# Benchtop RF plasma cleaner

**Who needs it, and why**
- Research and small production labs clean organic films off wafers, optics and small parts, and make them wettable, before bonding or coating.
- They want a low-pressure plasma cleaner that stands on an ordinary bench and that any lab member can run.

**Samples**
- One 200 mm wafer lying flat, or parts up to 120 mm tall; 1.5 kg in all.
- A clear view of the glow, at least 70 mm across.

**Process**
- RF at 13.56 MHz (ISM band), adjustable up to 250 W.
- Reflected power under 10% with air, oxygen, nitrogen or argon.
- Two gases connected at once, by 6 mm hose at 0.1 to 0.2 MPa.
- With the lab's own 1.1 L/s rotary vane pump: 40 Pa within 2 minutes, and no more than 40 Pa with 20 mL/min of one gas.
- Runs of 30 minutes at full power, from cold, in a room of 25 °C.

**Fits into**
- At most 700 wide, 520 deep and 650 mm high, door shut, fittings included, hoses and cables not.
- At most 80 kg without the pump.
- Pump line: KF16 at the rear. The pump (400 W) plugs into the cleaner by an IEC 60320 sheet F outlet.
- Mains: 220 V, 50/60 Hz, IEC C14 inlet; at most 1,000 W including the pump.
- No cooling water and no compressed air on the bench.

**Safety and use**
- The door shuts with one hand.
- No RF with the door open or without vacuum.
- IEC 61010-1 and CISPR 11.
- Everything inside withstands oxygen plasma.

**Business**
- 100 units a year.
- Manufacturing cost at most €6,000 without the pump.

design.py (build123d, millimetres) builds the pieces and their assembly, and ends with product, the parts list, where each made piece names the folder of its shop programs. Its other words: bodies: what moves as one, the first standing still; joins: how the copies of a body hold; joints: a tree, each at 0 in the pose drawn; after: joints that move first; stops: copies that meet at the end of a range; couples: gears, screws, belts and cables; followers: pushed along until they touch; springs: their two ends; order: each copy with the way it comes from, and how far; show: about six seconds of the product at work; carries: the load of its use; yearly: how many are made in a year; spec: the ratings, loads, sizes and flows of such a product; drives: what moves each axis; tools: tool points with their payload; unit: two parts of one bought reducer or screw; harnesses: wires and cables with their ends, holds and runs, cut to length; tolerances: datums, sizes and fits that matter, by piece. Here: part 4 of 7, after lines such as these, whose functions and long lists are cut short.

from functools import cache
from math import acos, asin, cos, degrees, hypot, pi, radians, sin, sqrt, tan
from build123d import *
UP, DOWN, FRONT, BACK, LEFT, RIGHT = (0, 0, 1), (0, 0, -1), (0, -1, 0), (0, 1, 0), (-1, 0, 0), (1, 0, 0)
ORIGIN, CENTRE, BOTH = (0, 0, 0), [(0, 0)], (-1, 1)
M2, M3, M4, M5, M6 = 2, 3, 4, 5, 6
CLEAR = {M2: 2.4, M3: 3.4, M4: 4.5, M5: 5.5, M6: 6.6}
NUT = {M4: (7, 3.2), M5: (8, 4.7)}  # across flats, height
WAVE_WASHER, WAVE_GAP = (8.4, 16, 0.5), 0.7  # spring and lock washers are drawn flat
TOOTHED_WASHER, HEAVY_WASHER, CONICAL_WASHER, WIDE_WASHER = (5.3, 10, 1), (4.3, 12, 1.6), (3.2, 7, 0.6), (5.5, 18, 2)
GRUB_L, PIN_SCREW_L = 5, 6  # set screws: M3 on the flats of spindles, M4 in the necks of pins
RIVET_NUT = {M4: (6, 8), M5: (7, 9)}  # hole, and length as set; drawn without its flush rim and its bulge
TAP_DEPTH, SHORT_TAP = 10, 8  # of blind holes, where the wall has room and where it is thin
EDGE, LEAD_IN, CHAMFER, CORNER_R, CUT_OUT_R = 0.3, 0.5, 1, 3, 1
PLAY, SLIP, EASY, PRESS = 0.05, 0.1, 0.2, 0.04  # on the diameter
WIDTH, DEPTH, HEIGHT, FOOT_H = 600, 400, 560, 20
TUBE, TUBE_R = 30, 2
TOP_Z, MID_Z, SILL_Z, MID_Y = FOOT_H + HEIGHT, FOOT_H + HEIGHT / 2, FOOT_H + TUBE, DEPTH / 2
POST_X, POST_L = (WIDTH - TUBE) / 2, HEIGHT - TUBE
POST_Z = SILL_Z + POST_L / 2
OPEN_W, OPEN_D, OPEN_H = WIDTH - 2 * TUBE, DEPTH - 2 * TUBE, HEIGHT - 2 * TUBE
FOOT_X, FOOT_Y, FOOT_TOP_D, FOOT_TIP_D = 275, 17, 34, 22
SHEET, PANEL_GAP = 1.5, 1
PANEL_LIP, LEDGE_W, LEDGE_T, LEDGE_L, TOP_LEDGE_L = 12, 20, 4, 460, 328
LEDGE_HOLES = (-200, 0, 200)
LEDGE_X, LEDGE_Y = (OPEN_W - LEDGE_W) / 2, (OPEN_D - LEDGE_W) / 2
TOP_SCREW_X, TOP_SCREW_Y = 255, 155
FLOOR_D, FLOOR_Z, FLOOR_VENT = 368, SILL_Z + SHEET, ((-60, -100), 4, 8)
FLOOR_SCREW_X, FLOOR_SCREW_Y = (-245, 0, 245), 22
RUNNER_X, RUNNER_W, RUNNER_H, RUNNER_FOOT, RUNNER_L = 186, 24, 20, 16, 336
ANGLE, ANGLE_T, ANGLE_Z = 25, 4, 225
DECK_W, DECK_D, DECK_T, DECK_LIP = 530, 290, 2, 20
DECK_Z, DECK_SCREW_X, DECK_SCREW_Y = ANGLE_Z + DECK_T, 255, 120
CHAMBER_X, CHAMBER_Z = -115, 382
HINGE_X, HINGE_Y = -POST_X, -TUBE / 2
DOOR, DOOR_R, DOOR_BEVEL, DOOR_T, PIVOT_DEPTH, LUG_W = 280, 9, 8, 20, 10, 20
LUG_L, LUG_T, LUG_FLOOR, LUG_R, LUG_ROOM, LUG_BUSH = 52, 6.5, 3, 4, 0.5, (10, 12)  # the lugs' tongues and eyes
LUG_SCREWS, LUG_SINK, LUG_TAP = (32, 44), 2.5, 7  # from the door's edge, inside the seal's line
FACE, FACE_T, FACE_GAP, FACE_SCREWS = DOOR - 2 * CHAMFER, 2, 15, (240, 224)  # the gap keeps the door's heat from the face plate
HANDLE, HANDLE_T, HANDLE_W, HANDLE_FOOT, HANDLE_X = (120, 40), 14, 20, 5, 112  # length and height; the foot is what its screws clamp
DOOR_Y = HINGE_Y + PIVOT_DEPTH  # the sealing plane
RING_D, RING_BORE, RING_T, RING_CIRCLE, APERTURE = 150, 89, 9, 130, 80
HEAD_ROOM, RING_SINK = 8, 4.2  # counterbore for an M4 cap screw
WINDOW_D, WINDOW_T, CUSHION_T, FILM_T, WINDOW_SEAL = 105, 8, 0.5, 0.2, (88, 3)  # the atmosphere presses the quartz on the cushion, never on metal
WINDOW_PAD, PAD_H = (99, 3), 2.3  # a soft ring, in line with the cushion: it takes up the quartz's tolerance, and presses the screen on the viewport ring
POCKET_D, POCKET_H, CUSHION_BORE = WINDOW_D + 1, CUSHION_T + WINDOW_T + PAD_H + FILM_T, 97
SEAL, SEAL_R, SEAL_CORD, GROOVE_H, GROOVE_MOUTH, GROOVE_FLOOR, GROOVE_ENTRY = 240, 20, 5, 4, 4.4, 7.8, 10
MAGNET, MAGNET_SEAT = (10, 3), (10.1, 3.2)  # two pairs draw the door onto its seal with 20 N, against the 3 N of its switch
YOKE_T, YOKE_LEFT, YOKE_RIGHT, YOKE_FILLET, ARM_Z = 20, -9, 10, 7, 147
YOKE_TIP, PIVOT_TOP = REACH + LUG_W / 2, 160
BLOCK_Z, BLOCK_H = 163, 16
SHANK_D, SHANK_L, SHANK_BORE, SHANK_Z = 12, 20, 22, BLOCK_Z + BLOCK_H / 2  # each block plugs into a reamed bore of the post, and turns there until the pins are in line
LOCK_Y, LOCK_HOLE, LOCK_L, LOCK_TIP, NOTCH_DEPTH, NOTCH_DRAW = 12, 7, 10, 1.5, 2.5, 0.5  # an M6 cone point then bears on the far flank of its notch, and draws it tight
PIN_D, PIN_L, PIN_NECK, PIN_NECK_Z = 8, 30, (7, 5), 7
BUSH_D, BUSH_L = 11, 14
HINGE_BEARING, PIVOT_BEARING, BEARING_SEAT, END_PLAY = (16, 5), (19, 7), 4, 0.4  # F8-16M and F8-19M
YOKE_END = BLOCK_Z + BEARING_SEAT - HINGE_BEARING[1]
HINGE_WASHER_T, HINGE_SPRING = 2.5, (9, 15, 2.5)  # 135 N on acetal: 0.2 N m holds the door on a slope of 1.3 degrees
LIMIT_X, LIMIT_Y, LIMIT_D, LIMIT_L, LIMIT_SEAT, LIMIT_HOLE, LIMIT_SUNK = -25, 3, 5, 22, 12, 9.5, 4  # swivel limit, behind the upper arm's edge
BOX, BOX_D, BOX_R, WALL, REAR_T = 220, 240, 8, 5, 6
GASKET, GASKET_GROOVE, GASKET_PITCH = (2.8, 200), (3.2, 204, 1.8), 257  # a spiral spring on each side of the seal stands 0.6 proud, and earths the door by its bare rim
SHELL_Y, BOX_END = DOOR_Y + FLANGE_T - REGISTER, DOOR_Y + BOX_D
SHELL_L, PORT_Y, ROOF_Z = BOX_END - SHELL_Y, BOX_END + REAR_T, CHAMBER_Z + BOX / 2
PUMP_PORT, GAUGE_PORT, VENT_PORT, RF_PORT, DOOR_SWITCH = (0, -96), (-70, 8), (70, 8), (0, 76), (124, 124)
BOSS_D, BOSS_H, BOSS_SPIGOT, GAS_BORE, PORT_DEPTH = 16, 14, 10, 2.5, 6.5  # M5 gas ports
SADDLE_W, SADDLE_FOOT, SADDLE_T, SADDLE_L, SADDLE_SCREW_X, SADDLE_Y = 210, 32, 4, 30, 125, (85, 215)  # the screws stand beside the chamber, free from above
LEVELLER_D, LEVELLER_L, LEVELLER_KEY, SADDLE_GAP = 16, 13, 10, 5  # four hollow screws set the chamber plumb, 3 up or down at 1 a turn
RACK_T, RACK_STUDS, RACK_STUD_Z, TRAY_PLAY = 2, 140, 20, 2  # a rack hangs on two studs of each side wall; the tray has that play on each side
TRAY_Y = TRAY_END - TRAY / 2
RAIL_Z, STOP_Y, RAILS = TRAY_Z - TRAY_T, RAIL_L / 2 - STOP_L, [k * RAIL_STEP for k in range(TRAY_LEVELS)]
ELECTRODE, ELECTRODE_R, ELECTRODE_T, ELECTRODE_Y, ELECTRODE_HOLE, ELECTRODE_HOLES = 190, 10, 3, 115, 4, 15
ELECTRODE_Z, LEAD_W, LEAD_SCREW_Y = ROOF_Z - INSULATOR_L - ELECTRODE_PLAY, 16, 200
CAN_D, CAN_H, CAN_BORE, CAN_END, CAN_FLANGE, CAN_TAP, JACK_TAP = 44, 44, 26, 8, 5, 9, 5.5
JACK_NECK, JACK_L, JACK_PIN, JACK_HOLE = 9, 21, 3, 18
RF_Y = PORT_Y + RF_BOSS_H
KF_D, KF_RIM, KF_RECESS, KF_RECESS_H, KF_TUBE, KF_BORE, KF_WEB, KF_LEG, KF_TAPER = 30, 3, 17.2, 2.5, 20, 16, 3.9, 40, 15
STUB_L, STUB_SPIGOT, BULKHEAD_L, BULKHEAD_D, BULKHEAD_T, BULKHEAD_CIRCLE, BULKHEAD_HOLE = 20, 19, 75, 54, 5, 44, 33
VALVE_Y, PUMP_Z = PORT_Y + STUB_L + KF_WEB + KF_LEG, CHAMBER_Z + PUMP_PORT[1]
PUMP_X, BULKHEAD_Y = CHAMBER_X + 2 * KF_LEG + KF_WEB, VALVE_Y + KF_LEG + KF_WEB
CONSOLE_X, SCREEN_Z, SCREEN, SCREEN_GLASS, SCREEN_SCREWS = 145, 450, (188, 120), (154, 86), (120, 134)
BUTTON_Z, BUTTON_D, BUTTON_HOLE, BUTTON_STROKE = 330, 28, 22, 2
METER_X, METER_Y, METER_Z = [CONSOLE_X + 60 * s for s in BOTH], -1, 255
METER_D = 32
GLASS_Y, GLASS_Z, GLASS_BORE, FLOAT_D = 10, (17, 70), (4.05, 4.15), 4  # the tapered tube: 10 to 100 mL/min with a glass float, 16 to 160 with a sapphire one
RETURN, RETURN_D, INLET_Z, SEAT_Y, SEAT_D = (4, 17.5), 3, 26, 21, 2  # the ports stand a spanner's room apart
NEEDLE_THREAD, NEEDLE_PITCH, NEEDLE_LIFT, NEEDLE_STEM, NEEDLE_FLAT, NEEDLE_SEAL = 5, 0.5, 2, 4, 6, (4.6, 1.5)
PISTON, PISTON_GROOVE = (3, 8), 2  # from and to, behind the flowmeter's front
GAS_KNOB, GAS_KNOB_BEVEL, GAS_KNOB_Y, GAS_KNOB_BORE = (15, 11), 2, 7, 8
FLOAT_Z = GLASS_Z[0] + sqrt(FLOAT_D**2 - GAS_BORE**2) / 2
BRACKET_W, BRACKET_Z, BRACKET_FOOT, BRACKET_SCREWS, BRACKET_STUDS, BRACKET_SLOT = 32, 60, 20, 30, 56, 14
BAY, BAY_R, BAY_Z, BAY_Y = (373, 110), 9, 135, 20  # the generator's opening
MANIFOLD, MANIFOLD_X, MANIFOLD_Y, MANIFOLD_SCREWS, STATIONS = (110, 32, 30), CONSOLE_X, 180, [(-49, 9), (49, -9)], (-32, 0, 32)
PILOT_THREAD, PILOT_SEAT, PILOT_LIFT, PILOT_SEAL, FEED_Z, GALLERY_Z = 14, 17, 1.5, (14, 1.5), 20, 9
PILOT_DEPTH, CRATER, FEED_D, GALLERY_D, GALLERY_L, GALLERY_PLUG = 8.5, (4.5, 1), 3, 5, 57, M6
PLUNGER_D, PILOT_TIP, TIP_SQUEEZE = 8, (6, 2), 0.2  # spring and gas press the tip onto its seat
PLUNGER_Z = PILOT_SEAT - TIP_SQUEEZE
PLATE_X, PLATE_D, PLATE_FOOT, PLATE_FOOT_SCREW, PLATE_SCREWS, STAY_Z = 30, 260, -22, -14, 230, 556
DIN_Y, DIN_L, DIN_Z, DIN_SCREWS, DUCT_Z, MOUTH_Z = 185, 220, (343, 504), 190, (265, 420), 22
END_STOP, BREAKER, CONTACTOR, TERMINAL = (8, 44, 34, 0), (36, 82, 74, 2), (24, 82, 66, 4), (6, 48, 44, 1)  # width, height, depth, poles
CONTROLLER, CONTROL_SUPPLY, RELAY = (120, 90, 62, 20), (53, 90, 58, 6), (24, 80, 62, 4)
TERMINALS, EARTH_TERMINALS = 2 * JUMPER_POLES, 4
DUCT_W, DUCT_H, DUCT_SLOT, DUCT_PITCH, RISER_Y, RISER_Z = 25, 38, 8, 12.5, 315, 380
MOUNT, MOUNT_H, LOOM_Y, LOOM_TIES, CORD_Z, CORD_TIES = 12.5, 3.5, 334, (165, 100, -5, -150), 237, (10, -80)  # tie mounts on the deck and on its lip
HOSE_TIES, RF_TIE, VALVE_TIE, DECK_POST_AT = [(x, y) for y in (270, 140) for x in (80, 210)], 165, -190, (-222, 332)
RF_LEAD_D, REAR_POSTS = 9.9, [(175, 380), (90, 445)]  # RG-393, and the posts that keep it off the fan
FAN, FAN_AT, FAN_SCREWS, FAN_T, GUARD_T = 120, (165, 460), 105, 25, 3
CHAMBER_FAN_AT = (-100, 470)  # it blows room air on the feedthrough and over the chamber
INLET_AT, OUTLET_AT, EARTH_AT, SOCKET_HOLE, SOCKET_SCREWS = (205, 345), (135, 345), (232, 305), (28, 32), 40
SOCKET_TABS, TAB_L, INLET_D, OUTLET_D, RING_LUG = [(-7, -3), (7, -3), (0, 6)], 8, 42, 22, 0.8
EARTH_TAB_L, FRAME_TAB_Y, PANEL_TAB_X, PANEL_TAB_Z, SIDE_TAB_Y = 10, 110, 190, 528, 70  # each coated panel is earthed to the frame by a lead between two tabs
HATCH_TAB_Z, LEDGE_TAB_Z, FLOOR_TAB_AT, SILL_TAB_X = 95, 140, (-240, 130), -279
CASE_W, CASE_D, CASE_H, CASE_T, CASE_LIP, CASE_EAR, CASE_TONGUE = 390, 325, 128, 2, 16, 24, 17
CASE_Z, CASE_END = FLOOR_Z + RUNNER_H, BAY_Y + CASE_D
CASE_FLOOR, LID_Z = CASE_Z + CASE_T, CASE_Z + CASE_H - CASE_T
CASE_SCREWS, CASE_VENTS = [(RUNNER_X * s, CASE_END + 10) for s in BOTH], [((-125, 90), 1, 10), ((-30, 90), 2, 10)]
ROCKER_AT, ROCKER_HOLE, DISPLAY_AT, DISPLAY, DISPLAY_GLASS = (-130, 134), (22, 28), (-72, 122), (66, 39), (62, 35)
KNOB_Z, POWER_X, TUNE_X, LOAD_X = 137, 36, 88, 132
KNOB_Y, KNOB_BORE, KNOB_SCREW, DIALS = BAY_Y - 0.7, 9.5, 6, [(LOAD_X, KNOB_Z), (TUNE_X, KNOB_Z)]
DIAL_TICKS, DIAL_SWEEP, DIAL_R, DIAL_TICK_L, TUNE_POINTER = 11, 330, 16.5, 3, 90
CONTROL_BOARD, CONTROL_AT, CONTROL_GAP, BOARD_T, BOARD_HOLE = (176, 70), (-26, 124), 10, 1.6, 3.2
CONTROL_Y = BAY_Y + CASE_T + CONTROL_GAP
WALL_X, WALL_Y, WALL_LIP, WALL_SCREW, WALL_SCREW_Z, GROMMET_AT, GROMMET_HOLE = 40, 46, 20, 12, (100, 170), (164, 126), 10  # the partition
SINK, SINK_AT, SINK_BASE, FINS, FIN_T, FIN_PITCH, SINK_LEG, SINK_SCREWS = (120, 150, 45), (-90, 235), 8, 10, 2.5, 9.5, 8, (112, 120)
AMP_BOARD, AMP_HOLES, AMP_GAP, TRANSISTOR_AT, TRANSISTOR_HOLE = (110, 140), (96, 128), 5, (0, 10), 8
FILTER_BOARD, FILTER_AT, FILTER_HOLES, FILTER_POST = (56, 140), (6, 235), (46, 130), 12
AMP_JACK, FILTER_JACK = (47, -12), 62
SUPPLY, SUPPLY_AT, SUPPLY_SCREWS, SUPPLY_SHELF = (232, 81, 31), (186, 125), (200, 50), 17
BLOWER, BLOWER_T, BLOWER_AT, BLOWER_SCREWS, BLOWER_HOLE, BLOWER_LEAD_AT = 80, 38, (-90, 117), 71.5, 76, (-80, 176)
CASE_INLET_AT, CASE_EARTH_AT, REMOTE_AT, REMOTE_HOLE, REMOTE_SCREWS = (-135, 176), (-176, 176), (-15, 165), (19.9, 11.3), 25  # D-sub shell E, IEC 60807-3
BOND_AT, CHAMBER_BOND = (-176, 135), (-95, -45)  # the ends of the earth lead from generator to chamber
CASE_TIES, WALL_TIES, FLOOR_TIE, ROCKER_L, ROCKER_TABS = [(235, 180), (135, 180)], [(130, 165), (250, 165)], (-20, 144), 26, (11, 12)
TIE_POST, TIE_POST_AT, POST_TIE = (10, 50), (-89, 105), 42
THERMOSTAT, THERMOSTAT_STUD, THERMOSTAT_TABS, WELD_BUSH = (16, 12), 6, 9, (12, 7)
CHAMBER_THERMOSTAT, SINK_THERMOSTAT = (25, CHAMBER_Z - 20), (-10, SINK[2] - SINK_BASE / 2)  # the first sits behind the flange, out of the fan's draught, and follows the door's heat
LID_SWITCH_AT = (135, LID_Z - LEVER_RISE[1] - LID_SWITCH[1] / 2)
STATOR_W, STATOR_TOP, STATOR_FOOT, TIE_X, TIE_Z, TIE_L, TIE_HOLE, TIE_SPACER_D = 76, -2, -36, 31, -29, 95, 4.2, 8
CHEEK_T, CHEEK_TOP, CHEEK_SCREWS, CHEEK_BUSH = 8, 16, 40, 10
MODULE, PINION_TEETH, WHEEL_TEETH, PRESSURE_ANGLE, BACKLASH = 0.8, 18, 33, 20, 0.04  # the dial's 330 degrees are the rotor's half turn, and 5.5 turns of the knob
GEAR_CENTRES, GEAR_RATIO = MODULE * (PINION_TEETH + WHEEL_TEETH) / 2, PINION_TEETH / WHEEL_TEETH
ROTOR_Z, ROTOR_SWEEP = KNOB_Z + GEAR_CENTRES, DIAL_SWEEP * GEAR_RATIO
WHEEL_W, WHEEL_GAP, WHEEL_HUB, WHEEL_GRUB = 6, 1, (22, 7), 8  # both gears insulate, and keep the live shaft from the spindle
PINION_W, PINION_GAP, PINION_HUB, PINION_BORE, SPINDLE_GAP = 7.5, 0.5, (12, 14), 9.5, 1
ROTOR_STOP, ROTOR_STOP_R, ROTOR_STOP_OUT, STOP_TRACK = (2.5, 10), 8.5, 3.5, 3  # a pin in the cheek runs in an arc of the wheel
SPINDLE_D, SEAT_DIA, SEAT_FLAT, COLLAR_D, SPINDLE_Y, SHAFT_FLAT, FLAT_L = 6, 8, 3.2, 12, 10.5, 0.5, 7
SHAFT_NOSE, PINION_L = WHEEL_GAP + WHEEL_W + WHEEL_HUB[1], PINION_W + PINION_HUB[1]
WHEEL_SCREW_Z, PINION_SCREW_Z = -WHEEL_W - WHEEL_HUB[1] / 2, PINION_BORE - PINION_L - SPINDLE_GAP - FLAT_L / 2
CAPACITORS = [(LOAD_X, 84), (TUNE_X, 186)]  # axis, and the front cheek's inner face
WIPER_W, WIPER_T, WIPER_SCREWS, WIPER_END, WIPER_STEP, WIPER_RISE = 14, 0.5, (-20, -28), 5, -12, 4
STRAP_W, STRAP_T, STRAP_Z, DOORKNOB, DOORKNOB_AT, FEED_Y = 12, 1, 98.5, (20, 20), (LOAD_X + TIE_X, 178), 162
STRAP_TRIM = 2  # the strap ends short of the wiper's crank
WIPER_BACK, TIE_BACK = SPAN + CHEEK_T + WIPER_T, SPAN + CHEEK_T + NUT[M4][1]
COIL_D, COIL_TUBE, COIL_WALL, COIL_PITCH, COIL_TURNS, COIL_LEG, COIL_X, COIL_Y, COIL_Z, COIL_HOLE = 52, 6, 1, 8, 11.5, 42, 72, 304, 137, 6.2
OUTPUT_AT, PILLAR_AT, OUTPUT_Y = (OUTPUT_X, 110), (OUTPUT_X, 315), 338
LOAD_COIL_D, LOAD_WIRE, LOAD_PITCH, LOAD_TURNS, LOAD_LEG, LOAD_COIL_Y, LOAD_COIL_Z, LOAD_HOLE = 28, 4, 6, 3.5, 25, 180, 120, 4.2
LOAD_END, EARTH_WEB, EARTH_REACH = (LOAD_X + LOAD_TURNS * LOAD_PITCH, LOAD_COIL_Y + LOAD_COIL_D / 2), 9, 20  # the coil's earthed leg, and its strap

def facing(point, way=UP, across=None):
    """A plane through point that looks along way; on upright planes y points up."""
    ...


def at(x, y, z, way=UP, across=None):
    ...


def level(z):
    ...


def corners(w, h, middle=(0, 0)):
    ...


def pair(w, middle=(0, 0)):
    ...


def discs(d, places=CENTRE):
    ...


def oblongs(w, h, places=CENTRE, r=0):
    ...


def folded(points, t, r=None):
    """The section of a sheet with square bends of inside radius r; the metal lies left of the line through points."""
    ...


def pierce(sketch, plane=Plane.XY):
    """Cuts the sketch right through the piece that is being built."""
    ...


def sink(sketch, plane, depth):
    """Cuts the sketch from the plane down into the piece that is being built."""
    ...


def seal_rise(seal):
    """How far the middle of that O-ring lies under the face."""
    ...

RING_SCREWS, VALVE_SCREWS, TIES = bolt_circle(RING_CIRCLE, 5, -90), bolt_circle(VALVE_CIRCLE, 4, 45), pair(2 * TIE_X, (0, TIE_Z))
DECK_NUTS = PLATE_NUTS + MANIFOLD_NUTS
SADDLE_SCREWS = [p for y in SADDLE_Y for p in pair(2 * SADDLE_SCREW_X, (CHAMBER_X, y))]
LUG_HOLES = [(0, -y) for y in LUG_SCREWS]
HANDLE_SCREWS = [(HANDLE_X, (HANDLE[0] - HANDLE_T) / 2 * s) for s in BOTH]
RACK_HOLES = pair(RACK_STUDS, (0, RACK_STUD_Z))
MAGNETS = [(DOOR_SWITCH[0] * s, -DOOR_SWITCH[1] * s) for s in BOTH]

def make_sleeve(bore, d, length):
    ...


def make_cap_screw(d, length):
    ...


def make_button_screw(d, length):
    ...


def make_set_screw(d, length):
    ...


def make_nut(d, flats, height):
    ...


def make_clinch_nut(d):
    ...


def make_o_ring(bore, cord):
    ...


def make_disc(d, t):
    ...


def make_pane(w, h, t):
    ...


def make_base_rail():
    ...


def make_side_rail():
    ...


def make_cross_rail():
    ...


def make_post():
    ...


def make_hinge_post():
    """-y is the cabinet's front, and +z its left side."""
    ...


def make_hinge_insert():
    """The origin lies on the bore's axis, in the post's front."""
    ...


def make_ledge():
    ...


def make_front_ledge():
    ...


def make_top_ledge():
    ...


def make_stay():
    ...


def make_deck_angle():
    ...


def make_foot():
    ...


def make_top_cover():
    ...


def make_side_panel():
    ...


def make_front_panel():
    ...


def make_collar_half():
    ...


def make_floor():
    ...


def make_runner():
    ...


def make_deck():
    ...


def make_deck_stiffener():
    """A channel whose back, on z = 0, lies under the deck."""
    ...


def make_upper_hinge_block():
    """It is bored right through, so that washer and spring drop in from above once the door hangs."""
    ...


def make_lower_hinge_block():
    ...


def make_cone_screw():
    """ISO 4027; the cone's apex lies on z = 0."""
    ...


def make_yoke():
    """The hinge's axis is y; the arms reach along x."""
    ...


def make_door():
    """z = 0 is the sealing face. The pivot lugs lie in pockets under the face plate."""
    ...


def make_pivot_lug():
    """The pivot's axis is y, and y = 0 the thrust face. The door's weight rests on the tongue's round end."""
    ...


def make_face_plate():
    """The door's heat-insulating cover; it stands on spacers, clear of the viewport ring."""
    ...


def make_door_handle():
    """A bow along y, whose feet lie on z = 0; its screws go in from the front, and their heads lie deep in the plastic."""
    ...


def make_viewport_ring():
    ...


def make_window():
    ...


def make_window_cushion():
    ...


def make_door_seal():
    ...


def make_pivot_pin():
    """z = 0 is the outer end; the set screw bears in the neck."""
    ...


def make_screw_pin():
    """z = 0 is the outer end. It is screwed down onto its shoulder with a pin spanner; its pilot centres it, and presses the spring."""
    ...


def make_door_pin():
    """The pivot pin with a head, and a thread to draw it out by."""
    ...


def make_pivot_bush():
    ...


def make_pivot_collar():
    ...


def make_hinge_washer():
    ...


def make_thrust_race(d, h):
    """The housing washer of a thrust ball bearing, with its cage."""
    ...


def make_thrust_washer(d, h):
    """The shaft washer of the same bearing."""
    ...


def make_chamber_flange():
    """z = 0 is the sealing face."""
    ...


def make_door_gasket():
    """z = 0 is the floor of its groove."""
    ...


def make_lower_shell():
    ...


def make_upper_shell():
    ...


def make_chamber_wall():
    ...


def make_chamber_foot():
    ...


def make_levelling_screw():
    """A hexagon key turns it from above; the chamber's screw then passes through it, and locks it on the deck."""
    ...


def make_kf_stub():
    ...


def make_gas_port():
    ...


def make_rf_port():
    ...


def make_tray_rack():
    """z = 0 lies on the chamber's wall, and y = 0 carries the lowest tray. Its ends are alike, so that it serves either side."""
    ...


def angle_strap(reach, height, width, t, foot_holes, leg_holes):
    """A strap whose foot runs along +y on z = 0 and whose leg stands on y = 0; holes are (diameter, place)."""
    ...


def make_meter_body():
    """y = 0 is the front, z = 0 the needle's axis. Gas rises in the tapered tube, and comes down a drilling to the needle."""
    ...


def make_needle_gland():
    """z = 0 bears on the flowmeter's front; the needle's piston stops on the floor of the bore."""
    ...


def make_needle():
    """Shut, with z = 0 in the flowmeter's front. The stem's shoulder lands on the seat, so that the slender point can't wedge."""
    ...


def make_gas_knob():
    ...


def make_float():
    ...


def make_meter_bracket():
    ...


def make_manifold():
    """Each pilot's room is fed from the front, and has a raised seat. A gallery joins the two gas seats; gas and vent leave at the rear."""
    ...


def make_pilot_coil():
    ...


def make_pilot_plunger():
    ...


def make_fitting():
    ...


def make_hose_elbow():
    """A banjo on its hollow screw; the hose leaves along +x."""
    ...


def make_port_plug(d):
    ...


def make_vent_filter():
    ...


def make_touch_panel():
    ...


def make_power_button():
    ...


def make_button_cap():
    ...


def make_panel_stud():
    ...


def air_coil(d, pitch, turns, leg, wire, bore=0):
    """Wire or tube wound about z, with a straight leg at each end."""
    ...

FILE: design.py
def cheek():
    """An end plate of a capacitor, about the rotor's axis."""
    foot = CASE_FLOOR - ROTOR_Z
    with BuildPart() as part:
        with BuildSketch() as shape:
            add(oblongs(STATOR_W, CHEEK_TOP - foot, [(0, (CHEEK_TOP + foot) / 2)]))
            chamfer(shape.vertices().group_by(Axis.Y)[-1], CHEEK_TOP)
        extrude(amount=CHEEK_T)
        pierce(discs(CHEEK_BUSH))
        pierce(discs(TIE_HOLE, TIES))
        sink(discs(M4, pair(CHEEK_SCREWS)), facing((0, foot, CHEEK_T / 2), FRONT), TAP_DEPTH)
    return part.part


@cache
def make_gear_cheek():
    with BuildPart() as part:
        add(cheek())
        pierce(discs(SPINDLE_D, [(0, -GEAR_CENTRES)]))
        pierce(discs(ROTOR_STOP[0], [(0, ROTOR_STOP_R)]))
    return part.part


@cache
def make_wiper_cheek():
    with BuildPart() as part:
        add(cheek())
        pierce(discs(M3, [(0, y) for y in WIPER_SCREWS]))
    return part.part


@cache
def make_rotor_wiper():
    """A cranked leaf: its foot lies on the cheek, and its arm presses on the shaft's end."""
    crank = [(WIPER_SCREWS[-1] - WIPER_END, 0), (WIPER_STEP, 0), (WIPER_STEP, WIPER_RISE), (WIPER_END, WIPER_RISE)]
    with BuildPart() as part:
        extrude(Plane.YZ * folded(crank, WIPER_T, 2 * WIPER_T), WIPER_W / 2, both=True)
        pierce(discs(CLEAR[M3], [(0, y) for y in WIPER_SCREWS]))
    return part.part


def gear_outline(teeth):
    """Involute teeth, the first of them on +x."""
    pitch, slope = MODULE * teeth / 2, radians(PRESSURE_ANGLE)
    base, root, tip = pitch * cos(slope), pitch - 1.25 * MODULE, pitch + MODULE

    def flank(r):
        roll = acos(min(1, base / r))
        half = (pi * MODULE / 2 - BACKLASH) / (2 * pitch) + tan(slope) - slope - tan(roll) + roll
        return r * cos(half), r * sin(half)

    with BuildSketch() as tooth:
        with BuildLine():
            Line((0, 0), flank(base))
            Spline(*[flank(base + (tip - base) * k / 4) for k in range(5)])
            mirror(about=Plane.XZ)
            ThreePointArc(flank(tip), (tip, 0), (flank(tip)[0], -flank(tip)[1]))
        make_face()
    with BuildSketch() as shape:
        Circle(root)
        with PolarLocations(0, teeth):
            add(tooth.sketch)
    return shape.sketch


@cache
def make_match_pinion():
    """z = 0 is the face toward the cheek, in which its own journal runs."""
    d = PINION_HUB[0]
    with BuildPart() as part:
        extrude(discs(SPINDLE_D - SLIP), PINION_GAP + CHEEK_T)
        chamfer(part.edges().group_by(Axis.Z)[-1], LEAD_IN)
        extrude(gear_outline(PINION_TEETH), -PINION_W)
        extrude(discs(d), -PINION_L)
        sink(discs(SPINDLE_D), level(PINION_BORE - PINION_L), PINION_BORE)
        sink(discs(M3), facing((0, d / 2, PINION_SCREW_Z), BACK), d / 2)
    return part.part


def stop_arc():
    """The middle line of the wheel's track; the pin's play makes up the rest of the rotor's sweep."""
    sweep = ROTOR_SWEEP - 4 * degrees(asin((STOP_TRACK - ROTOR_STOP[0]) / 4 / ROTOR_STOP_R))
    with BuildLine() as path:
        CenterArc((0, 0), ROTOR_STOP_R, 180 - sweep / 2, sweep)
    return path.edge()


@cache
def make_match_wheel():
    """z = 0 is the face toward the cheek; the set screw stands on -x."""
    d, length = WHEEL_HUB
    with BuildPart() as part:
        extrude(gear_outline(WHEEL_TEETH), -WHEEL_W)
        extrude(discs(d), -WHEEL_W - length)
        pierce(discs(SPINDLE_D))
        sink(discs(M3), facing((-d / 2, 0, WHEEL_SCREW_Z), LEFT), d / 2)
        with BuildSketch():
            SlotArc(stop_arc(), STOP_TRACK)
        extrude(amount=-STOP_TRACK, mode=Mode.SUBTRACT)
    return part.part


def wiper_strap(reach, foot_holes):
    screws = [(CLEAR[M3], ROTOR_Z + z - STRAP_Z) for z in WIPER_SCREWS]
    return angle_strap(reach, screws[0][1] - STRAP_TRIM, STRAP_W, STRAP_T, foot_holes, screws)


@cache
def make_load_strap():
    reach = LOAD_COIL_Y - LOAD_COIL_D / 2 - CAPACITORS[0][1] - WIPER_BACK
    return wiper_strap(reach, [(LOAD_HOLE, reach)])


@cache
def make_earth_strap():
    """From the load coil's rear leg, over the origin, down to the tray's floor."""
    height = STRAP_Z - CASE_FLOOR
    with BuildPart() as part:
        extrude(Plane.YZ * folded([(-STRAP_W / 2, height), (EARTH_WEB, height), (EARTH_WEB, 0), (EARTH_REACH + STRAP_W / 2, 0)], STRAP_T), STRAP_W / 2, both=True)
        pierce(discs(LOAD_HOLE))
        pierce(discs(CLEAR[M4], [(0, EARTH_REACH)]))
    return part.part


@cache
def make_coil_strap():
    """Its foot is cranked aside to the coil's first leg."""
    aside, reach = COIL_X - TUNE_X, COIL_Y - COIL_D / 2 - CAPACITORS[1][1] - WIPER_BACK
    with BuildPart() as part:
        add(wiper_strap(STRAP_W, []))
        extrude(oblongs(-aside, STRAP_W, [(aside / 2, STRAP_W)]) + oblongs(STRAP_W, reach, [(aside, (reach + STRAP_W) / 2)]), STRAP_T)
        pierce(discs(COIL_HOLE, [(aside, reach)]))
    return part.part


@cache
def make_shunt_strap():
    reach, height = DOORKNOB_AT[1] - CAPACITORS[0][1] - TIE_BACK, ROTOR_Z + TIE_Z - CASE_FLOOR - DOORKNOB[1]
    return angle_strap(reach, height, STRAP_W, STRAP_T, [(CLEAR[M4], reach)], [(CLEAR[M4], height)])


@cache
def make_output_strap():
    reach, height = OUTPUT_Y - PILLAR_AT[1], OUTPUT_AT[1] - STRAP_Z
    return angle_strap(reach, height, STRAP_W, STRAP_T, [(CLEAR[M4], reach), (COIL_HOLE, OUTPUT_Y - COIL_Y - COIL_D / 2)], [(JACK_PIN + SLIP, height)])


@cache
def make_link_strap():
    """From the load stator's left tie rod, at the origin, to the tune stator's right one."""
    across, along = TUNE_X - LOAD_X + 2 * TIE_X, CAPACITORS[1][1] - CHEEK_T - NUT[M4][1] - CAPACITORS[0][1] - TIE_BACK
    web = (across + STRAP_T) / 2
    with BuildPart() as part:
        extrude(folded([(-STRAP_W / 2, 0), (web, 0), (web, along - STRAP_T), (across + STRAP_W / 2, along - STRAP_T)], STRAP_T), STRAP_W / 2, both=True)
        pierce(discs(CLEAR[M4], [(0, 0), (across, 0)]), Plane.XZ)
    return part.part


@cache
def make_match_coil():
    return air_coil(COIL_D, COIL_PITCH, COIL_TURNS, COIL_LEG, COIL_TUBE, COIL_TUBE - 2 * COIL_WALL)


@cache
def make_load_coil():
    return air_coil(LOAD_COIL_D, LOAD_PITCH, LOAD_TURNS, LOAD_LEG, LOAD_WIRE)


@cache
def make_pillar(d, h):
    """A ceramic body with an M4 bush in each end."""
    with BuildPart() as part:
        extrude(discs(d), h)
        fillet(part.edges().filter_by(GeomType.CIRCLE), 1.5)
        for z in (SHORT_TAP, h):
            sink(discs(4), level(z), SHORT_TAP)
    return part.part


# ---------------------------------------------------------------- where things stand
def on(frame, places, z=0, way=UP):
    """A place at each (x, y) of that frame, at height z."""
    return [frame * at(x, y, z, way) for x, y in places]


def along(frame, z, way=UP):
    return frame * at(0, 0, z, way)


def upright(places, y, way):
    """A place at each (x, z) of the product, at depth y."""
    return [at(x, y, z, way) for x, z in places]


def at_port(place, y, way=BACK):
    return at(CHAMBER_X + place[0], y, CHAMBER_Z + place[1], way)


def on_rail(rail, widths):
    """Places side by side along a DIN rail, from its front end."""
    return [at(PLATE_FACE, DIN_Y - DIN_L / 2 + 4 + sum(widths[:k]) + w / 2, DIN_Z[rail], RIGHT) for k, w in enumerate(widths)]


BENCH, SIDES, PLATE_FACE, REAR_Y = at(*ORIGIN), ((-1, LEFT), (1, RIGHT)), PLATE_X + DECK_T, DEPTH - SHEET
SIDE_FRAMES = [at(s * WIDTH / 2, MID_Y, MID_Z, way) for s, way in SIDES]
FEET, FLOOR_SCREWS = corners(2 * FOOT_X, DEPTH - 2 * FOOT_Y, (0, MID_Y)), [(x, y) for x in FLOOR_SCREW_X for y in (FLOOR_SCREW_Y, DEPTH - FLOOR_SCREW_Y)]
LEDGE_PLACES = [(LEDGE_X * s, MID_Z + z) for s in BOTH for z in LEDGE_HOLES]

DOOR_FRAME, RF_FRAME, ELECTRODE_FRAME = at_port(CENTRE[0], DOOR_Y, FRONT), at_port(RF_PORT, RF_Y), at(CHAMBER_X, ELECTRODE_Y, ELECTRODE_Z)
HINGE_ENDS = [at(HINGE_X, HINGE_Y, CHAMBER_Z), at(HINGE_X, HINGE_Y, CHAMBER_Z, DOWN, LEFT)]
PIVOT_ENDS = [at(CHAMBER_X, HINGE_Y, CHAMBER_Z), at(CHAMBER_X, HINGE_Y, CHAMBER_Z, DOWN, LEFT)]
LUGS = [DOOR_FRAME * at(0, DOOR / 2 * s, PIVOT_DEPTH, UP, (s, 0, 0)) for s in (1, -1)]
RACKS, WINDOW_FRAME = [at(CHAMBER_X + BOX / 2 * s, TRAY_Y, RAIL_Z, (-s, 0, 0)) for s in BOTH], along(DOOR_FRAME, DOOR_T - POCKET_H + CUSHION_T)
SHANKS = [at(HINGE_X, 0, CHAMBER_Z - SHANK_Z * s) for s in BOTH]
VALVE_FRAME = at(CHAMBER_X, VALVE_Y, PUMP_Z, LEFT, FRONT)
KF_JOINTS = [
    at_port(GAUGE_PORT, PORT_Y + STUB_L + KF_WEB / 2), at_port(PUMP_PORT, PORT_Y + STUB_L + KF_WEB / 2),
    at(CHAMBER_X + KF_LEG + KF_WEB / 2, VALVE_Y, PUMP_Z, RIGHT), at(PUMP_X, BULKHEAD_Y - KF_WEB / 2, PUMP_Z, BACK),
]
METERS = [at(x, METER_Y, METER_Z) for x in METER_X]
NEEDLES = [at(x, METER_Y, METER_Z, FRONT) for x in METER_X]
BRACKET_PLACES = [p for x in METER_X for p in pair(BRACKET_STUDS, (x, METER_Z + BRACKET_Z))]
MANIFOLD_FRAME, SEATS = at(MANIFOLD_X, MANIFOLD_Y, DECK_Z), [(x, 0) for x in STATIONS]
ROOF_PORT = at(CHAMBER_X, ELECTRODE_Y, ROOF_Z + WALL + BOSS_H, UP, BACK)
FITTINGS = [
    at_port(VENT_PORT, PORT_Y + BOSS_H),
    *[MANIFOLD_FRAME * at(x, -MANIFOLD[1] / 2, FEED_Z, FRONT) for x in STATIONS[:2]],
    *[MANIFOLD_FRAME * at(x, MANIFOLD[1] / 2, GALLERY_Z, BACK) for x in STATIONS[1:]],
    *[m * at(0, METER_D, z, BACK) for z in (0, INLET_Z) for m in METERS],
]
SCREEN_FRAME, BUTTON_FRAME = at(CONSOLE_X, 0, SCREEN_Z, FRONT), at(CONSOLE_X, 0, BUTTON_Z, FRONT)
POWER_ROW = on_rail(0, [u[0] for u in (END_STOP, BREAKER, CONTACTOR, CONTACTOR, *[TERMINAL] * (TERMINALS + EARTH_TERMINALS), END_STOP)])
CONTROL_ROW = on_rail(1, [u[0] for u in (END_STOP, CONTROLLER, RELAY, CONTROL_SUPPLY, END_STOP)])
DUCTS = [*[at(PLATE_FACE, DIN_Y, z, RIGHT) for z in DUCT_Z], at(PLATE_FACE, RISER_Y, RISER_Z, RIGHT, UP)]
MOUNTS = [at(x, LOOM_Y, DECK_Z) for x in LOOM_TIES] + [at(x, MID_Y + DECK_D / 2, CORD_Z, BACK) for x in CORD_TIES]
MOUNTS += [at(CASE_T - CASE_W / 2, y, z, RIGHT) for y, z in CASE_TIES] + [at(WALL_X, y, z, LEFT) for y, z in WALL_TIES] + [at(*FLOOR_TIE, CASE_FLOOR, UP, FRONT)]
MOUNTS += [at(x, y, DECK_Z, UP, FRONT) for x, y in HOSE_TIES] + [at(x, MID_Y + DECK_D / 2, CORD_Z, BACK, way) for x, way in ((RF_TIE, UP), (VALVE_TIE, LEFT))]
FANS, BLOWER_FRAME = upright([FAN_AT, CHAMBER_FAN_AT], REAR_Y, FRONT), at(BLOWER_AT[0], CASE_END, BLOWER_AT[1], BACK, UP)
FAN_FRAMES = [FANS[0], FANS[1] * at(0, 0, FAN_T, DOWN, LEFT)]  # a fan blows toward its struts: the first out of the cabinet, the second onto the chamber
CONTROL_FRAME, SINK_FRAME = at(CONTROL_AT[0], CONTROL_Y + BOARD_T, CONTROL_AT[1], FRONT), at(*SINK_AT, CASE_FLOOR + SINK[2])
AMP_FRAME, FILTER_FRAME = along(SINK_FRAME, AMP_GAP), at(*FILTER_AT, CASE_Z + FILTER_POST)
SMA_JACKS = [AMP_FRAME * at(*AMP_JACK, BOARD_T), *[FILTER_FRAME * at(0, FILTER_JACK * s, BOARD_T) for s in (1, -1)]]
EARTH_STUDS = upright([EARTH_AT], REAR_Y, FRONT) + upright([CASE_EARTH_AT], CASE_END - CASE_T, FRONT) + upright([BOND_AT], CASE_END, BACK)
FRAME_TABS = [at(LEDGE_X * s, MID_Y + FRAME_TAB_Y * k, TOP_Z - SHEET - LEDGE_T, DOWN) for s, k in ((-1, -1), (-1, 1), (-1, 0), (1, 0), (1, -1))]
FRAME_TABS += [at(-LEDGE_X, REAR_Y - LEDGE_T, LEDGE_TAB_Z, FRONT), at(SILL_TAB_X, MID_Y, SILL_Z)]
PANEL_TABS = [
    at(-PANEL_TAB_X, SHEET, PANEL_TAB_Z, BACK), at(-PANEL_TAB_X, REAR_Y, PANEL_TAB_Z, FRONT),
    *[at((WIDTH / 2 - SHEET) * s, MID_Y + SIDE_TAB_Y, PANEL_TAB_Z, (-s, 0, 0)) for s in BOTH], at(PANEL_TAB_X, MID_Y - FRAME_TAB_Y, TOP_Z - SHEET, DOWN),
    at(-PANEL_TAB_X, DEPTH, HATCH_TAB_Z, FRONT), at(*FLOOR_TAB_AT, FLOOR_Z),
]
CHAMBER_STUD = at_port(CHAMBER_BOND, PORT_Y)
THERMOSTATS = [at(CHAMBER_X + BOX / 2 + WALL + WELD_BUSH[1], *CHAMBER_THERMOSTAT, RIGHT), at(*SINK_AT, CASE_FLOOR) * at(SINK[0] / 2, *SINK_THERMOSTAT, RIGHT)]
LID_SWITCH_FRAME = at(WALL_X, *LID_SWITCH_AT, LEFT)
TIE_POSTS = [at(*TIE_POST_AT, CASE_FLOOR, UP, FRONT), at(*DECK_POST_AT, DECK_Z), *upright(REAR_POSTS, REAR_Y, FRONT)]
EARTH_STEP = TOOTHED_WASHER[2] + NUT[M5][1] + RING_LUG
SUPPLY_FRAME = at(CASE_T - CASE_W / 2, *SUPPLY_AT, RIGHT)
ROCKER_FRAME, DISPLAY_FRAME = upright([ROCKER_AT, DISPLAY_AT], BAY_Y, FRONT)
OUTPUT_FRAME, CASE_INLET_FRAME, REMOTE_FRAME = upright([OUTPUT_AT, CASE_INLET_AT, REMOTE_AT], CASE_END, BACK)
JACKS = [along(RF_FRAME, CAN_H), OUTPUT_FRAME]
PLUGS = [JACKS[0] * Rot(Z=180), JACKS[1] * Rot(Z=90)]
KNOBS, POINTERS = upright([*DIALS, (POWER_X, KNOB_Z)], KNOB_Y, FRONT), (0, TUNE_POINTER)
STACKS, REDUCERS = [at(x, y, ROTOR_Z, BACK) for x, y in CAPACITORS], upright(DIALS, CONTROL_Y, FRONT)
OUTPUTS = [p * Rot(Z=turn) for p, turn in zip(REDUCERS, POINTERS)]
PINIONS = [c * at(0, -GEAR_CENTRES, -CHEEK_T - PINION_GAP) * Rot(Z=-turn) for c, turn in zip(STACKS, POINTERS)]
ROTORS = [c * Rot(Z=turn * GEAR_RATIO) for c, turn in zip(STACKS, POINTERS)]
WHEELS = [r * at(0, 0, -CHEEK_T - WHEEL_GAP, UP, FRONT) for r in ROTORS]
FLAT_Y = SPINDLE_D / 2 - SHAFT_FLAT
LOAD_Y, TUNE_Y = (y for _, y in CAPACITORS)

if __name__ == "__main__":
    m3x6, m3x8, m4x8, m4x10 = make_button_screw(M3, 6), make_button_screw(M3, 8), make_button_screw(M4, 8), make_button_screw(M4, 10)
    m4_nut, m5_nut, grub = make_nut(M4, *NUT[M4]), make_nut(M5, *NUT[M5]), make_set_screw(M3, GRUB_L)
    assembly = Compound(children=[
        *[at(0, y, FOOT_H + TUBE / 2, UP, way) * make_base_rail() for y, way in ((TUBE / 2, RIGHT), (DEPTH - TUBE / 2, LEFT))],  # Base rail
        *[at(POST_X * s, MID_Y, FOOT_H + TUBE / 2, UP, (0, s, 0)) * make_side_rail() for s in BOTH],  # Side rail
        *[at(-POST_X * s, MID_Y, TOP_Z - TUBE / 2, RIGHT, FRONT) * make_side_rail() for s in BOTH],  # Side rail
        at(-POST_X, TUBE / 2, POST_Z, LEFT, UP) * make_hinge_post(),  # Hinge post-1
        *[p * make_hinge_insert() for p in SHANKS],  # Hinge insert
        at(POST_X, TUBE / 2, POST_Z, LEFT, UP) * make_post(),  # Post-1
        at(POST_X, DEPTH - TUBE / 2, POST_Z, RIGHT, UP) * make_post(),  # Post-2
        at(-POST_X, DEPTH - TUBE / 2, POST_Z, RIGHT, UP) * make_post(),  # Post-3
        *[at(0, y, TOP_Z - TUBE / 2, BACK, RIGHT) * make_cross_rail() for y in (TUBE / 2, DEPTH - TUBE / 2)],  # Cross rail
        *[at(LEDGE_X * s, SHEET, MID_Z, FRONT) * make_front_ledge() for s in BOTH],  # Front ledge
        *[p * make_ledge() for side in SIDE_FRAMES for p in on(side, pair(2 * LEDGE_Y), -SHEET)],  # Ledge
        *[at(LEDGE_X * s, REAR_Y, MID_Z, BACK) * make_ledge() for s in BOTH],  # Ledge
        *[at(LEDGE_X * s, MID_Y, TOP_Z - SHEET, UP, way) * make_top_ledge() for s, way in SIDES],  # Top ledge
        *[at(OPEN_W / 2 * s, MID_Y, ANGLE_Z, UP, (-s, 0, 0)) * make_deck_angle() for s in BOTH],  # Deck angle
        at(PLATE_X, MID_Y, STAY_Z, RIGHT, UP) * make_stay(),  # Stay-1
        *[p * make_sleeve(M5, *RIVET_NUT[M5]) for p in on(BENCH, FEET, FOOT_H)],  # Foot nut
        *[p * make_foot() for p in on(BENCH, FEET, FOOT_H)],  # Foot
        *[p * make_sleeve(M4, *RIVET_NUT[M4]) for p in on(BENCH, FLOOR_SCREWS, SILL_Z, DOWN)],  # Floor nut
        at(0, MID_Y, SILL_Z) * make_floor(),  # Floor-1
        *[at(RUNNER_X * s, MID_Y, FLOOR_Z) * make_runner() for s in BOTH],  # Runner
        *[p * make_clinch_nut(M4) for p in on(BENCH, CASE_SCREWS, CASE_Z - SHEET, DOWN)],  # Runner nut
        *[p * m4x10 for p in on(BENCH, FLOOR_SCREWS, FLOOR_Z)],  # Floor screw
        at(0, MID_Y, ANGLE_Z) * make_deck(),  # Deck-1
        *[at(0, y, ANGLE_Z) * make_deck_stiffener() for y in SADDLE_Y],  # Deck stiffener
        *[p * make_clinch_nut(M4) for p in on(BENCH, DECK_NUTS, ANGLE_Z, DOWN)],  # Deck nut
        *[p * make_clinch_nut(M5) for p in on(BENCH, SADDLE_SCREWS, ANGLE_Z, DOWN)],  # Chamber nut
        *[p * m4x8 for p in on(BENCH, corners(2 * DECK_SCREW_X, 2 * DECK_SCREW_Y, (0, MID_Y)), DECK_Z)],  # Deck screw
        at(0, MID_Y, TOP_Z) * make_top_cover(),  # Top cover-1
        *[p * m3x6 for p in on(BENCH, corners(2 * TOP_SCREW_X, 2 * TOP_SCREW_Y, (0, MID_Y)), TOP_Z)],  # Top screw
        *[side * make_side_panel() for side in SIDE_FRAMES],  # Side panel
        *[side * at(LEDGE_Y * s, z, 0) * m4x8 for side in SIDE_FRAMES for s in BOTH for z in LEDGE_HOLES],  # Side screw

        at(0, 0, MID_Z, FRONT) * make_front_panel(),  # Front panel-1
        *[at(0, BAY_Y, BAY_Z, FRONT, way) * make_collar_half() for way in (RIGHT, LEFT)],  # Collar half
        *[p * make_panel_stud() for p in upright(LEDGE_PLACES + BRACKET_PLACES, SHEET, BACK)],  # Panel stud
        *[p * make_sleeve(*HEAVY_WASHER) for p in upright(LEDGE_PLACES, SHEET + LEDGE_T, BACK)],  # Panel washer
        *[p * m4_nut for p in upright(LEDGE_PLACES, SHEET + LEDGE_T + HEAVY_WASHER[2], BACK)],  # Panel nut
        SCREEN_FRAME * make_touch_panel(),  # Touch panel-1
        SCREEN_FRAME * make_pane(*SCREEN_GLASS, 2),  # Touch screen-1
        *[p * m3x6 for p in on(SCREEN_FRAME, corners(*SCREEN_SCREWS))],  # Touch panel screw
        BUTTON_FRAME * make_power_button(),  # Power switch-1
        BUTTON_FRAME * make_button_cap(),  # Power button-1
        BUTTON_FRAME * make_sleeve(16.5, 21, 1.8),  # Button lamp-1
        along(BUTTON_FRAME, -SHEET, DOWN) * make_nut(BUTTON_HOLE, 25, 3),  # Power switch nut-1

        *[m * make_meter_body() for m in METERS],  # Flowmeter body
        METERS[0] * at(0, GLASS_Y, FLOAT_Z) * make_float(),  # Float-1
        METERS[1] * at(0, GLASS_Y, FLOAT_Z) * make_float(),  # Sapphire float-1
        *[p * make_needle_gland() for p in NEEDLES],  # Needle gland
        *[p * make_needle() for p in NEEDLES],  # Needle
        *[along(p, -sum(PISTON) / 2) * make_o_ring(*NEEDLE_SEAL) for p in NEEDLES],  # Needle seal
        *[along(p, GAS_KNOB_Y) * make_gas_knob() for p in NEEDLES],  # Gas knob
        *[p * at(0, SHAFT_FLAT - NEEDLE_STEM / 2 - GRUB_L, GAS_KNOB_Y + GAS_KNOB_BORE / 2, FRONT) * grub for p in NEEDLES],  # Gas knob screw
        *[at(x, SHEET, METER_Z + BRACKET_Z) * make_meter_bracket() for x in METER_X],  # Flowmeter bracket
        *[m * at(0, METER_D + SHEET, BRACKET_Z + BRACKET_SCREWS / 2 * s, BACK) * m4x10 for m in METERS for s in BOTH],  # Flowmeter screw
        *[p * make_sleeve(*HEAVY_WASHER) for p in upright(BRACKET_PLACES, 2 * SHEET, BACK)],  # Bracket washer
        *[p * m4_nut for p in upright(BRACKET_PLACES, 2 * SHEET + HEAVY_WASHER[2], BACK)],  # Bracket nut
        MANIFOLD_FRAME * make_manifold(),  # Manifold-1
        *[p * make_cap_screw(M4, 35) for p in on(MANIFOLD_FRAME, MANIFOLD_SCREWS, MANIFOLD[2])],  # Manifold screw
        *[p * make_pilot_coil() for p in on(MANIFOLD_FRAME, SEATS, MANIFOLD[2])],  # Pilot solenoid
        *[p * make_pilot_plunger() for p in on(MANIFOLD_FRAME, SEATS, PLUNGER_Z)],  # Pilot plunger
        *[p * make_disc(*PILOT_TIP) for p in on(MANIFOLD_FRAME, SEATS, PLUNGER_Z)],  # Pilot tip
        *[p * make_o_ring(*PILOT_SEAL) for p in on(MANIFOLD_FRAME, SEATS, MANIFOLD[2] - seal_rise(PILOT_SEAL))],  # Pilot seal
        MANIFOLD_FRAME * at(-MANIFOLD[0] / 2, 0, GALLERY_Z, LEFT) * make_port_plug(GALLERY_PLUG),  # Gallery plug-1
        MANIFOLD_FRAME * at(STATIONS[2], -MANIFOLD[1] / 2, FEED_Z, FRONT) * make_vent_filter(),  # Vent filter-1
        *[p * make_fitting() for p in FITTINGS],  # Hose fitting
        ROOF_PORT * make_hose_elbow(),  # Hose elbow-1

        along(HINGE_ENDS[0], BLOCK_Z) * make_upper_hinge_block(),  # Upper hinge block-1
        along(HINGE_ENDS[1], BLOCK_Z) * make_lower_hinge_block(),  # Lower hinge block-1
        *[p * at(NOTCH_DEPTH - NOTCH_DRAW - SHANK_D / 2, LOCK_Y, 0, LEFT) * make_cone_screw() for p in SHANKS],  # Hinge screw
        along(HINGE_ENDS[0], BLOCK_Z + BLOCK_H) * make_screw_pin(),  # Screw pin-1
        along(HINGE_ENDS[1], BLOCK_Z + BLOCK_H) * make_pivot_pin(),  # Pivot pin-1
        *[along(end, PIVOT_TOP) * make_door_pin() for end in PIVOT_ENDS],  # Door pin
        HINGE_ENDS[1] * at(PIN_NECK[0] / 2 + PIN_SCREW_L, 0, BLOCK_Z + BLOCK_H - PIN_NECK_Z, RIGHT) * make_set_screw(M4, PIN_SCREW_L),  # Pin screw-1
        *[end * at(0, PIN_NECK[0] / 2 + PIN_SCREW_L, PIVOT_TOP - PIN_NECK_Z, BACK) * make_set_screw(M4, PIN_SCREW_L) for end in PIVOT_ENDS],  # Pin screw
        *[along(end, YOKE_END - BUSH_L) * make_pivot_bush() for end in HINGE_ENDS],  # Pivot bush
        along(HINGE_ENDS[0], YOKE_END) * make_hinge_washer(),  # Hinge washer-1
        along(HINGE_ENDS[0], YOKE_END + HINGE_WASHER_T) * make_sleeve(*HINGE_SPRING),  # Hinge wave washer-1
        along(HINGE_ENDS[1], YOKE_END) * make_thrust_race(*HINGE_BEARING),  # Hinge bearing race-1
        along(HINGE_ENDS[1], YOKE_END) * make_thrust_washer(*HINGE_BEARING),  # Hinge bearing washer-1
        at(HINGE_X, HINGE_Y, CHAMBER_Z, FRONT) * make_yoke(),  # Yoke-1
        along(PIVOT_ENDS[0], DOOR / 2) * make_pivot_collar(),  # Pivot collar-1
        along(PIVOT_ENDS[0], ARM_Z - WAVE_GAP) * make_sleeve(*WAVE_WASHER),  # Pivot wave washer-1
        along(PIVOT_ENDS[1], DOOR / 2) * make_thrust_race(*PIVOT_BEARING),  # Pivot bearing race-1
        along(PIVOT_ENDS[1], DOOR / 2) * make_thrust_washer(*PIVOT_BEARING),  # Pivot bearing washer-1
        DOOR_FRAME * make_door(),  # Door-1
        PIVOT_ENDS[0] * at(LIMIT_X, LIMIT_Y, DOOR / 2 - LIMIT_SEAT) * make_sleeve(0.6 * LIMIT_D, LIMIT_D, LIMIT_L),  # Limit dowel-1
        *[lug * make_pivot_lug() for lug in LUGS],  # Pivot lug
        *[lug * at(*ORIGIN, FRONT) * make_sleeve(PIN_D, *LUG_BUSH) for lug in LUGS],  # Lug bush
        *[p * m4x10 for lug in LUGS for p in on(lug, LUG_HOLES, DOOR_T - PIVOT_DEPTH - LUG_SINK)],  # Lug screw
        along(DOOR_FRAME, GROOVE_H / 2) * make_door_seal(),  # Door seal-1
        *[p * make_sleeve(BOARD_HOLE, 8, FACE_GAP) for p in on(DOOR_FRAME, corners(*FACE_SCREWS), DOOR_T)],  # Face spacer
        *[p * make_sleeve(CLEAR[M4], 10, FACE_GAP) for p in on(DOOR_FRAME, HANDLE_SCREWS, DOOR_T)],  # Handle spacer
        along(DOOR_FRAME, DOOR_T + FACE_GAP) * make_face_plate(),  # Face plate-1
        *[p * make_button_screw(M3, 25) for p in on(DOOR_FRAME, corners(*FACE_SCREWS), DOOR_T + FACE_GAP + FACE_T)],  # Face screw
        DOOR_FRAME * at(HANDLE_X, 0, DOOR_T + FACE_GAP + FACE_T) * make_door_handle(),  # Door handle-1
        *[p * make_cap_screw(M4, 30) for p in on(DOOR_FRAME, HANDLE_SCREWS, DOOR_T + FACE_GAP + FACE_T + HANDLE_FOOT)],  # Handle screw
        along(WINDOW_FRAME, -seal_rise(WINDOW_SEAL)) * make_o_ring(*WINDOW_SEAL),  # Window seal-1
        along(WINDOW_FRAME, -CUSHION_T) * make_window_cushion(),  # Window cushion-1
        WINDOW_FRAME * make_window(),  # Window-1
        along(WINDOW_FRAME, WINDOW_T + PAD_H / 2) * make_o_ring(*WINDOW_PAD),  # Window pad-1
        along(DOOR_FRAME, DOOR_T - FILM_T) * make_disc(WINDOW_D, FILM_T),  # Window screen-1
        along(DOOR_FRAME, DOOR_T) * make_viewport_ring(),  # Viewport ring-1
        *[p * make_cap_screw(M4, 12) for p in on(DOOR_FRAME, RING_SCREWS, DOOR_T + RING_T - RING_SINK)],  # Ring screw
        *[p * make_disc(*MAGNET) for z, way in ((MAGNET_SEAT[1], DOWN), (-MAGNET_SEAT[1], UP)) for p in on(DOOR_FRAME, MAGNETS, z, way)],  # Door magnet

        DOOR_FRAME * make_chamber_flange(),  # Chamber flange-1
        *[p * make_door_gasket() for p in on(DOOR_FRAME, pair(GASKET_PITCH), -GASKET_GROOVE[2])],  # Door gasket
        at(CHAMBER_X, SHELL_Y, CHAMBER_Z) * make_lower_shell(),  # Lower shell-1
        at(CHAMBER_X, SHELL_Y, CHAMBER_Z, DOWN, LEFT) * make_upper_shell(),  # Upper shell-1
        at(CHAMBER_X, PORT_Y, CHAMBER_Z, FRONT) * make_chamber_wall(),  # Chamber wall-1
        *[p * make_levelling_screw() for p in on(BENCH, SADDLE_SCREWS, DECK_Z)],  # Levelling screw
        *[at(CHAMBER_X, y, DECK_Z + SADDLE_GAP) * make_chamber_foot() for y in SADDLE_Y],  # Chamber foot
        *[p * make_sleeve(*WIDE_WASHER) for p in on(BENCH, SADDLE_SCREWS, DECK_Z + LEVELLER_L)],  # Chamber washer
        *[p * make_cap_screw(M5, 20) for p in on(BENCH, SADDLE_SCREWS, DECK_Z + LEVELLER_L + WIDE_WASHER[2])],  # Chamber screw
        *[at_port(p, PORT_Y) * make_kf_stub() for p in (GAUGE_PORT, PUMP_PORT)],  # KF stub
        *[along(p, -BOSS_H) * make_gas_port() for p in (ROOF_PORT, FITTINGS[0])],  # Gas port
        at_port(RF_PORT, PORT_Y) * make_rf_port(),  # RF port-1
        *[p * make_tray_rack() for p in RACKS],  # Tray rack
        *[p * make_panel_stud() for rack in RACKS for p in on(rack, RACK_HOLES)],  # Rack stud
        *[p * make_sleeve(*HEAVY_WASHER) for rack in RACKS for p in on(rack, RACK_HOLES, RACK_T)],  # Rack washer
        *[p * m4_nut for rack in RACKS for p in on(rack, RACK_HOLES, RACK_T + HEAVY_WASHER[2])],  # Rack nut
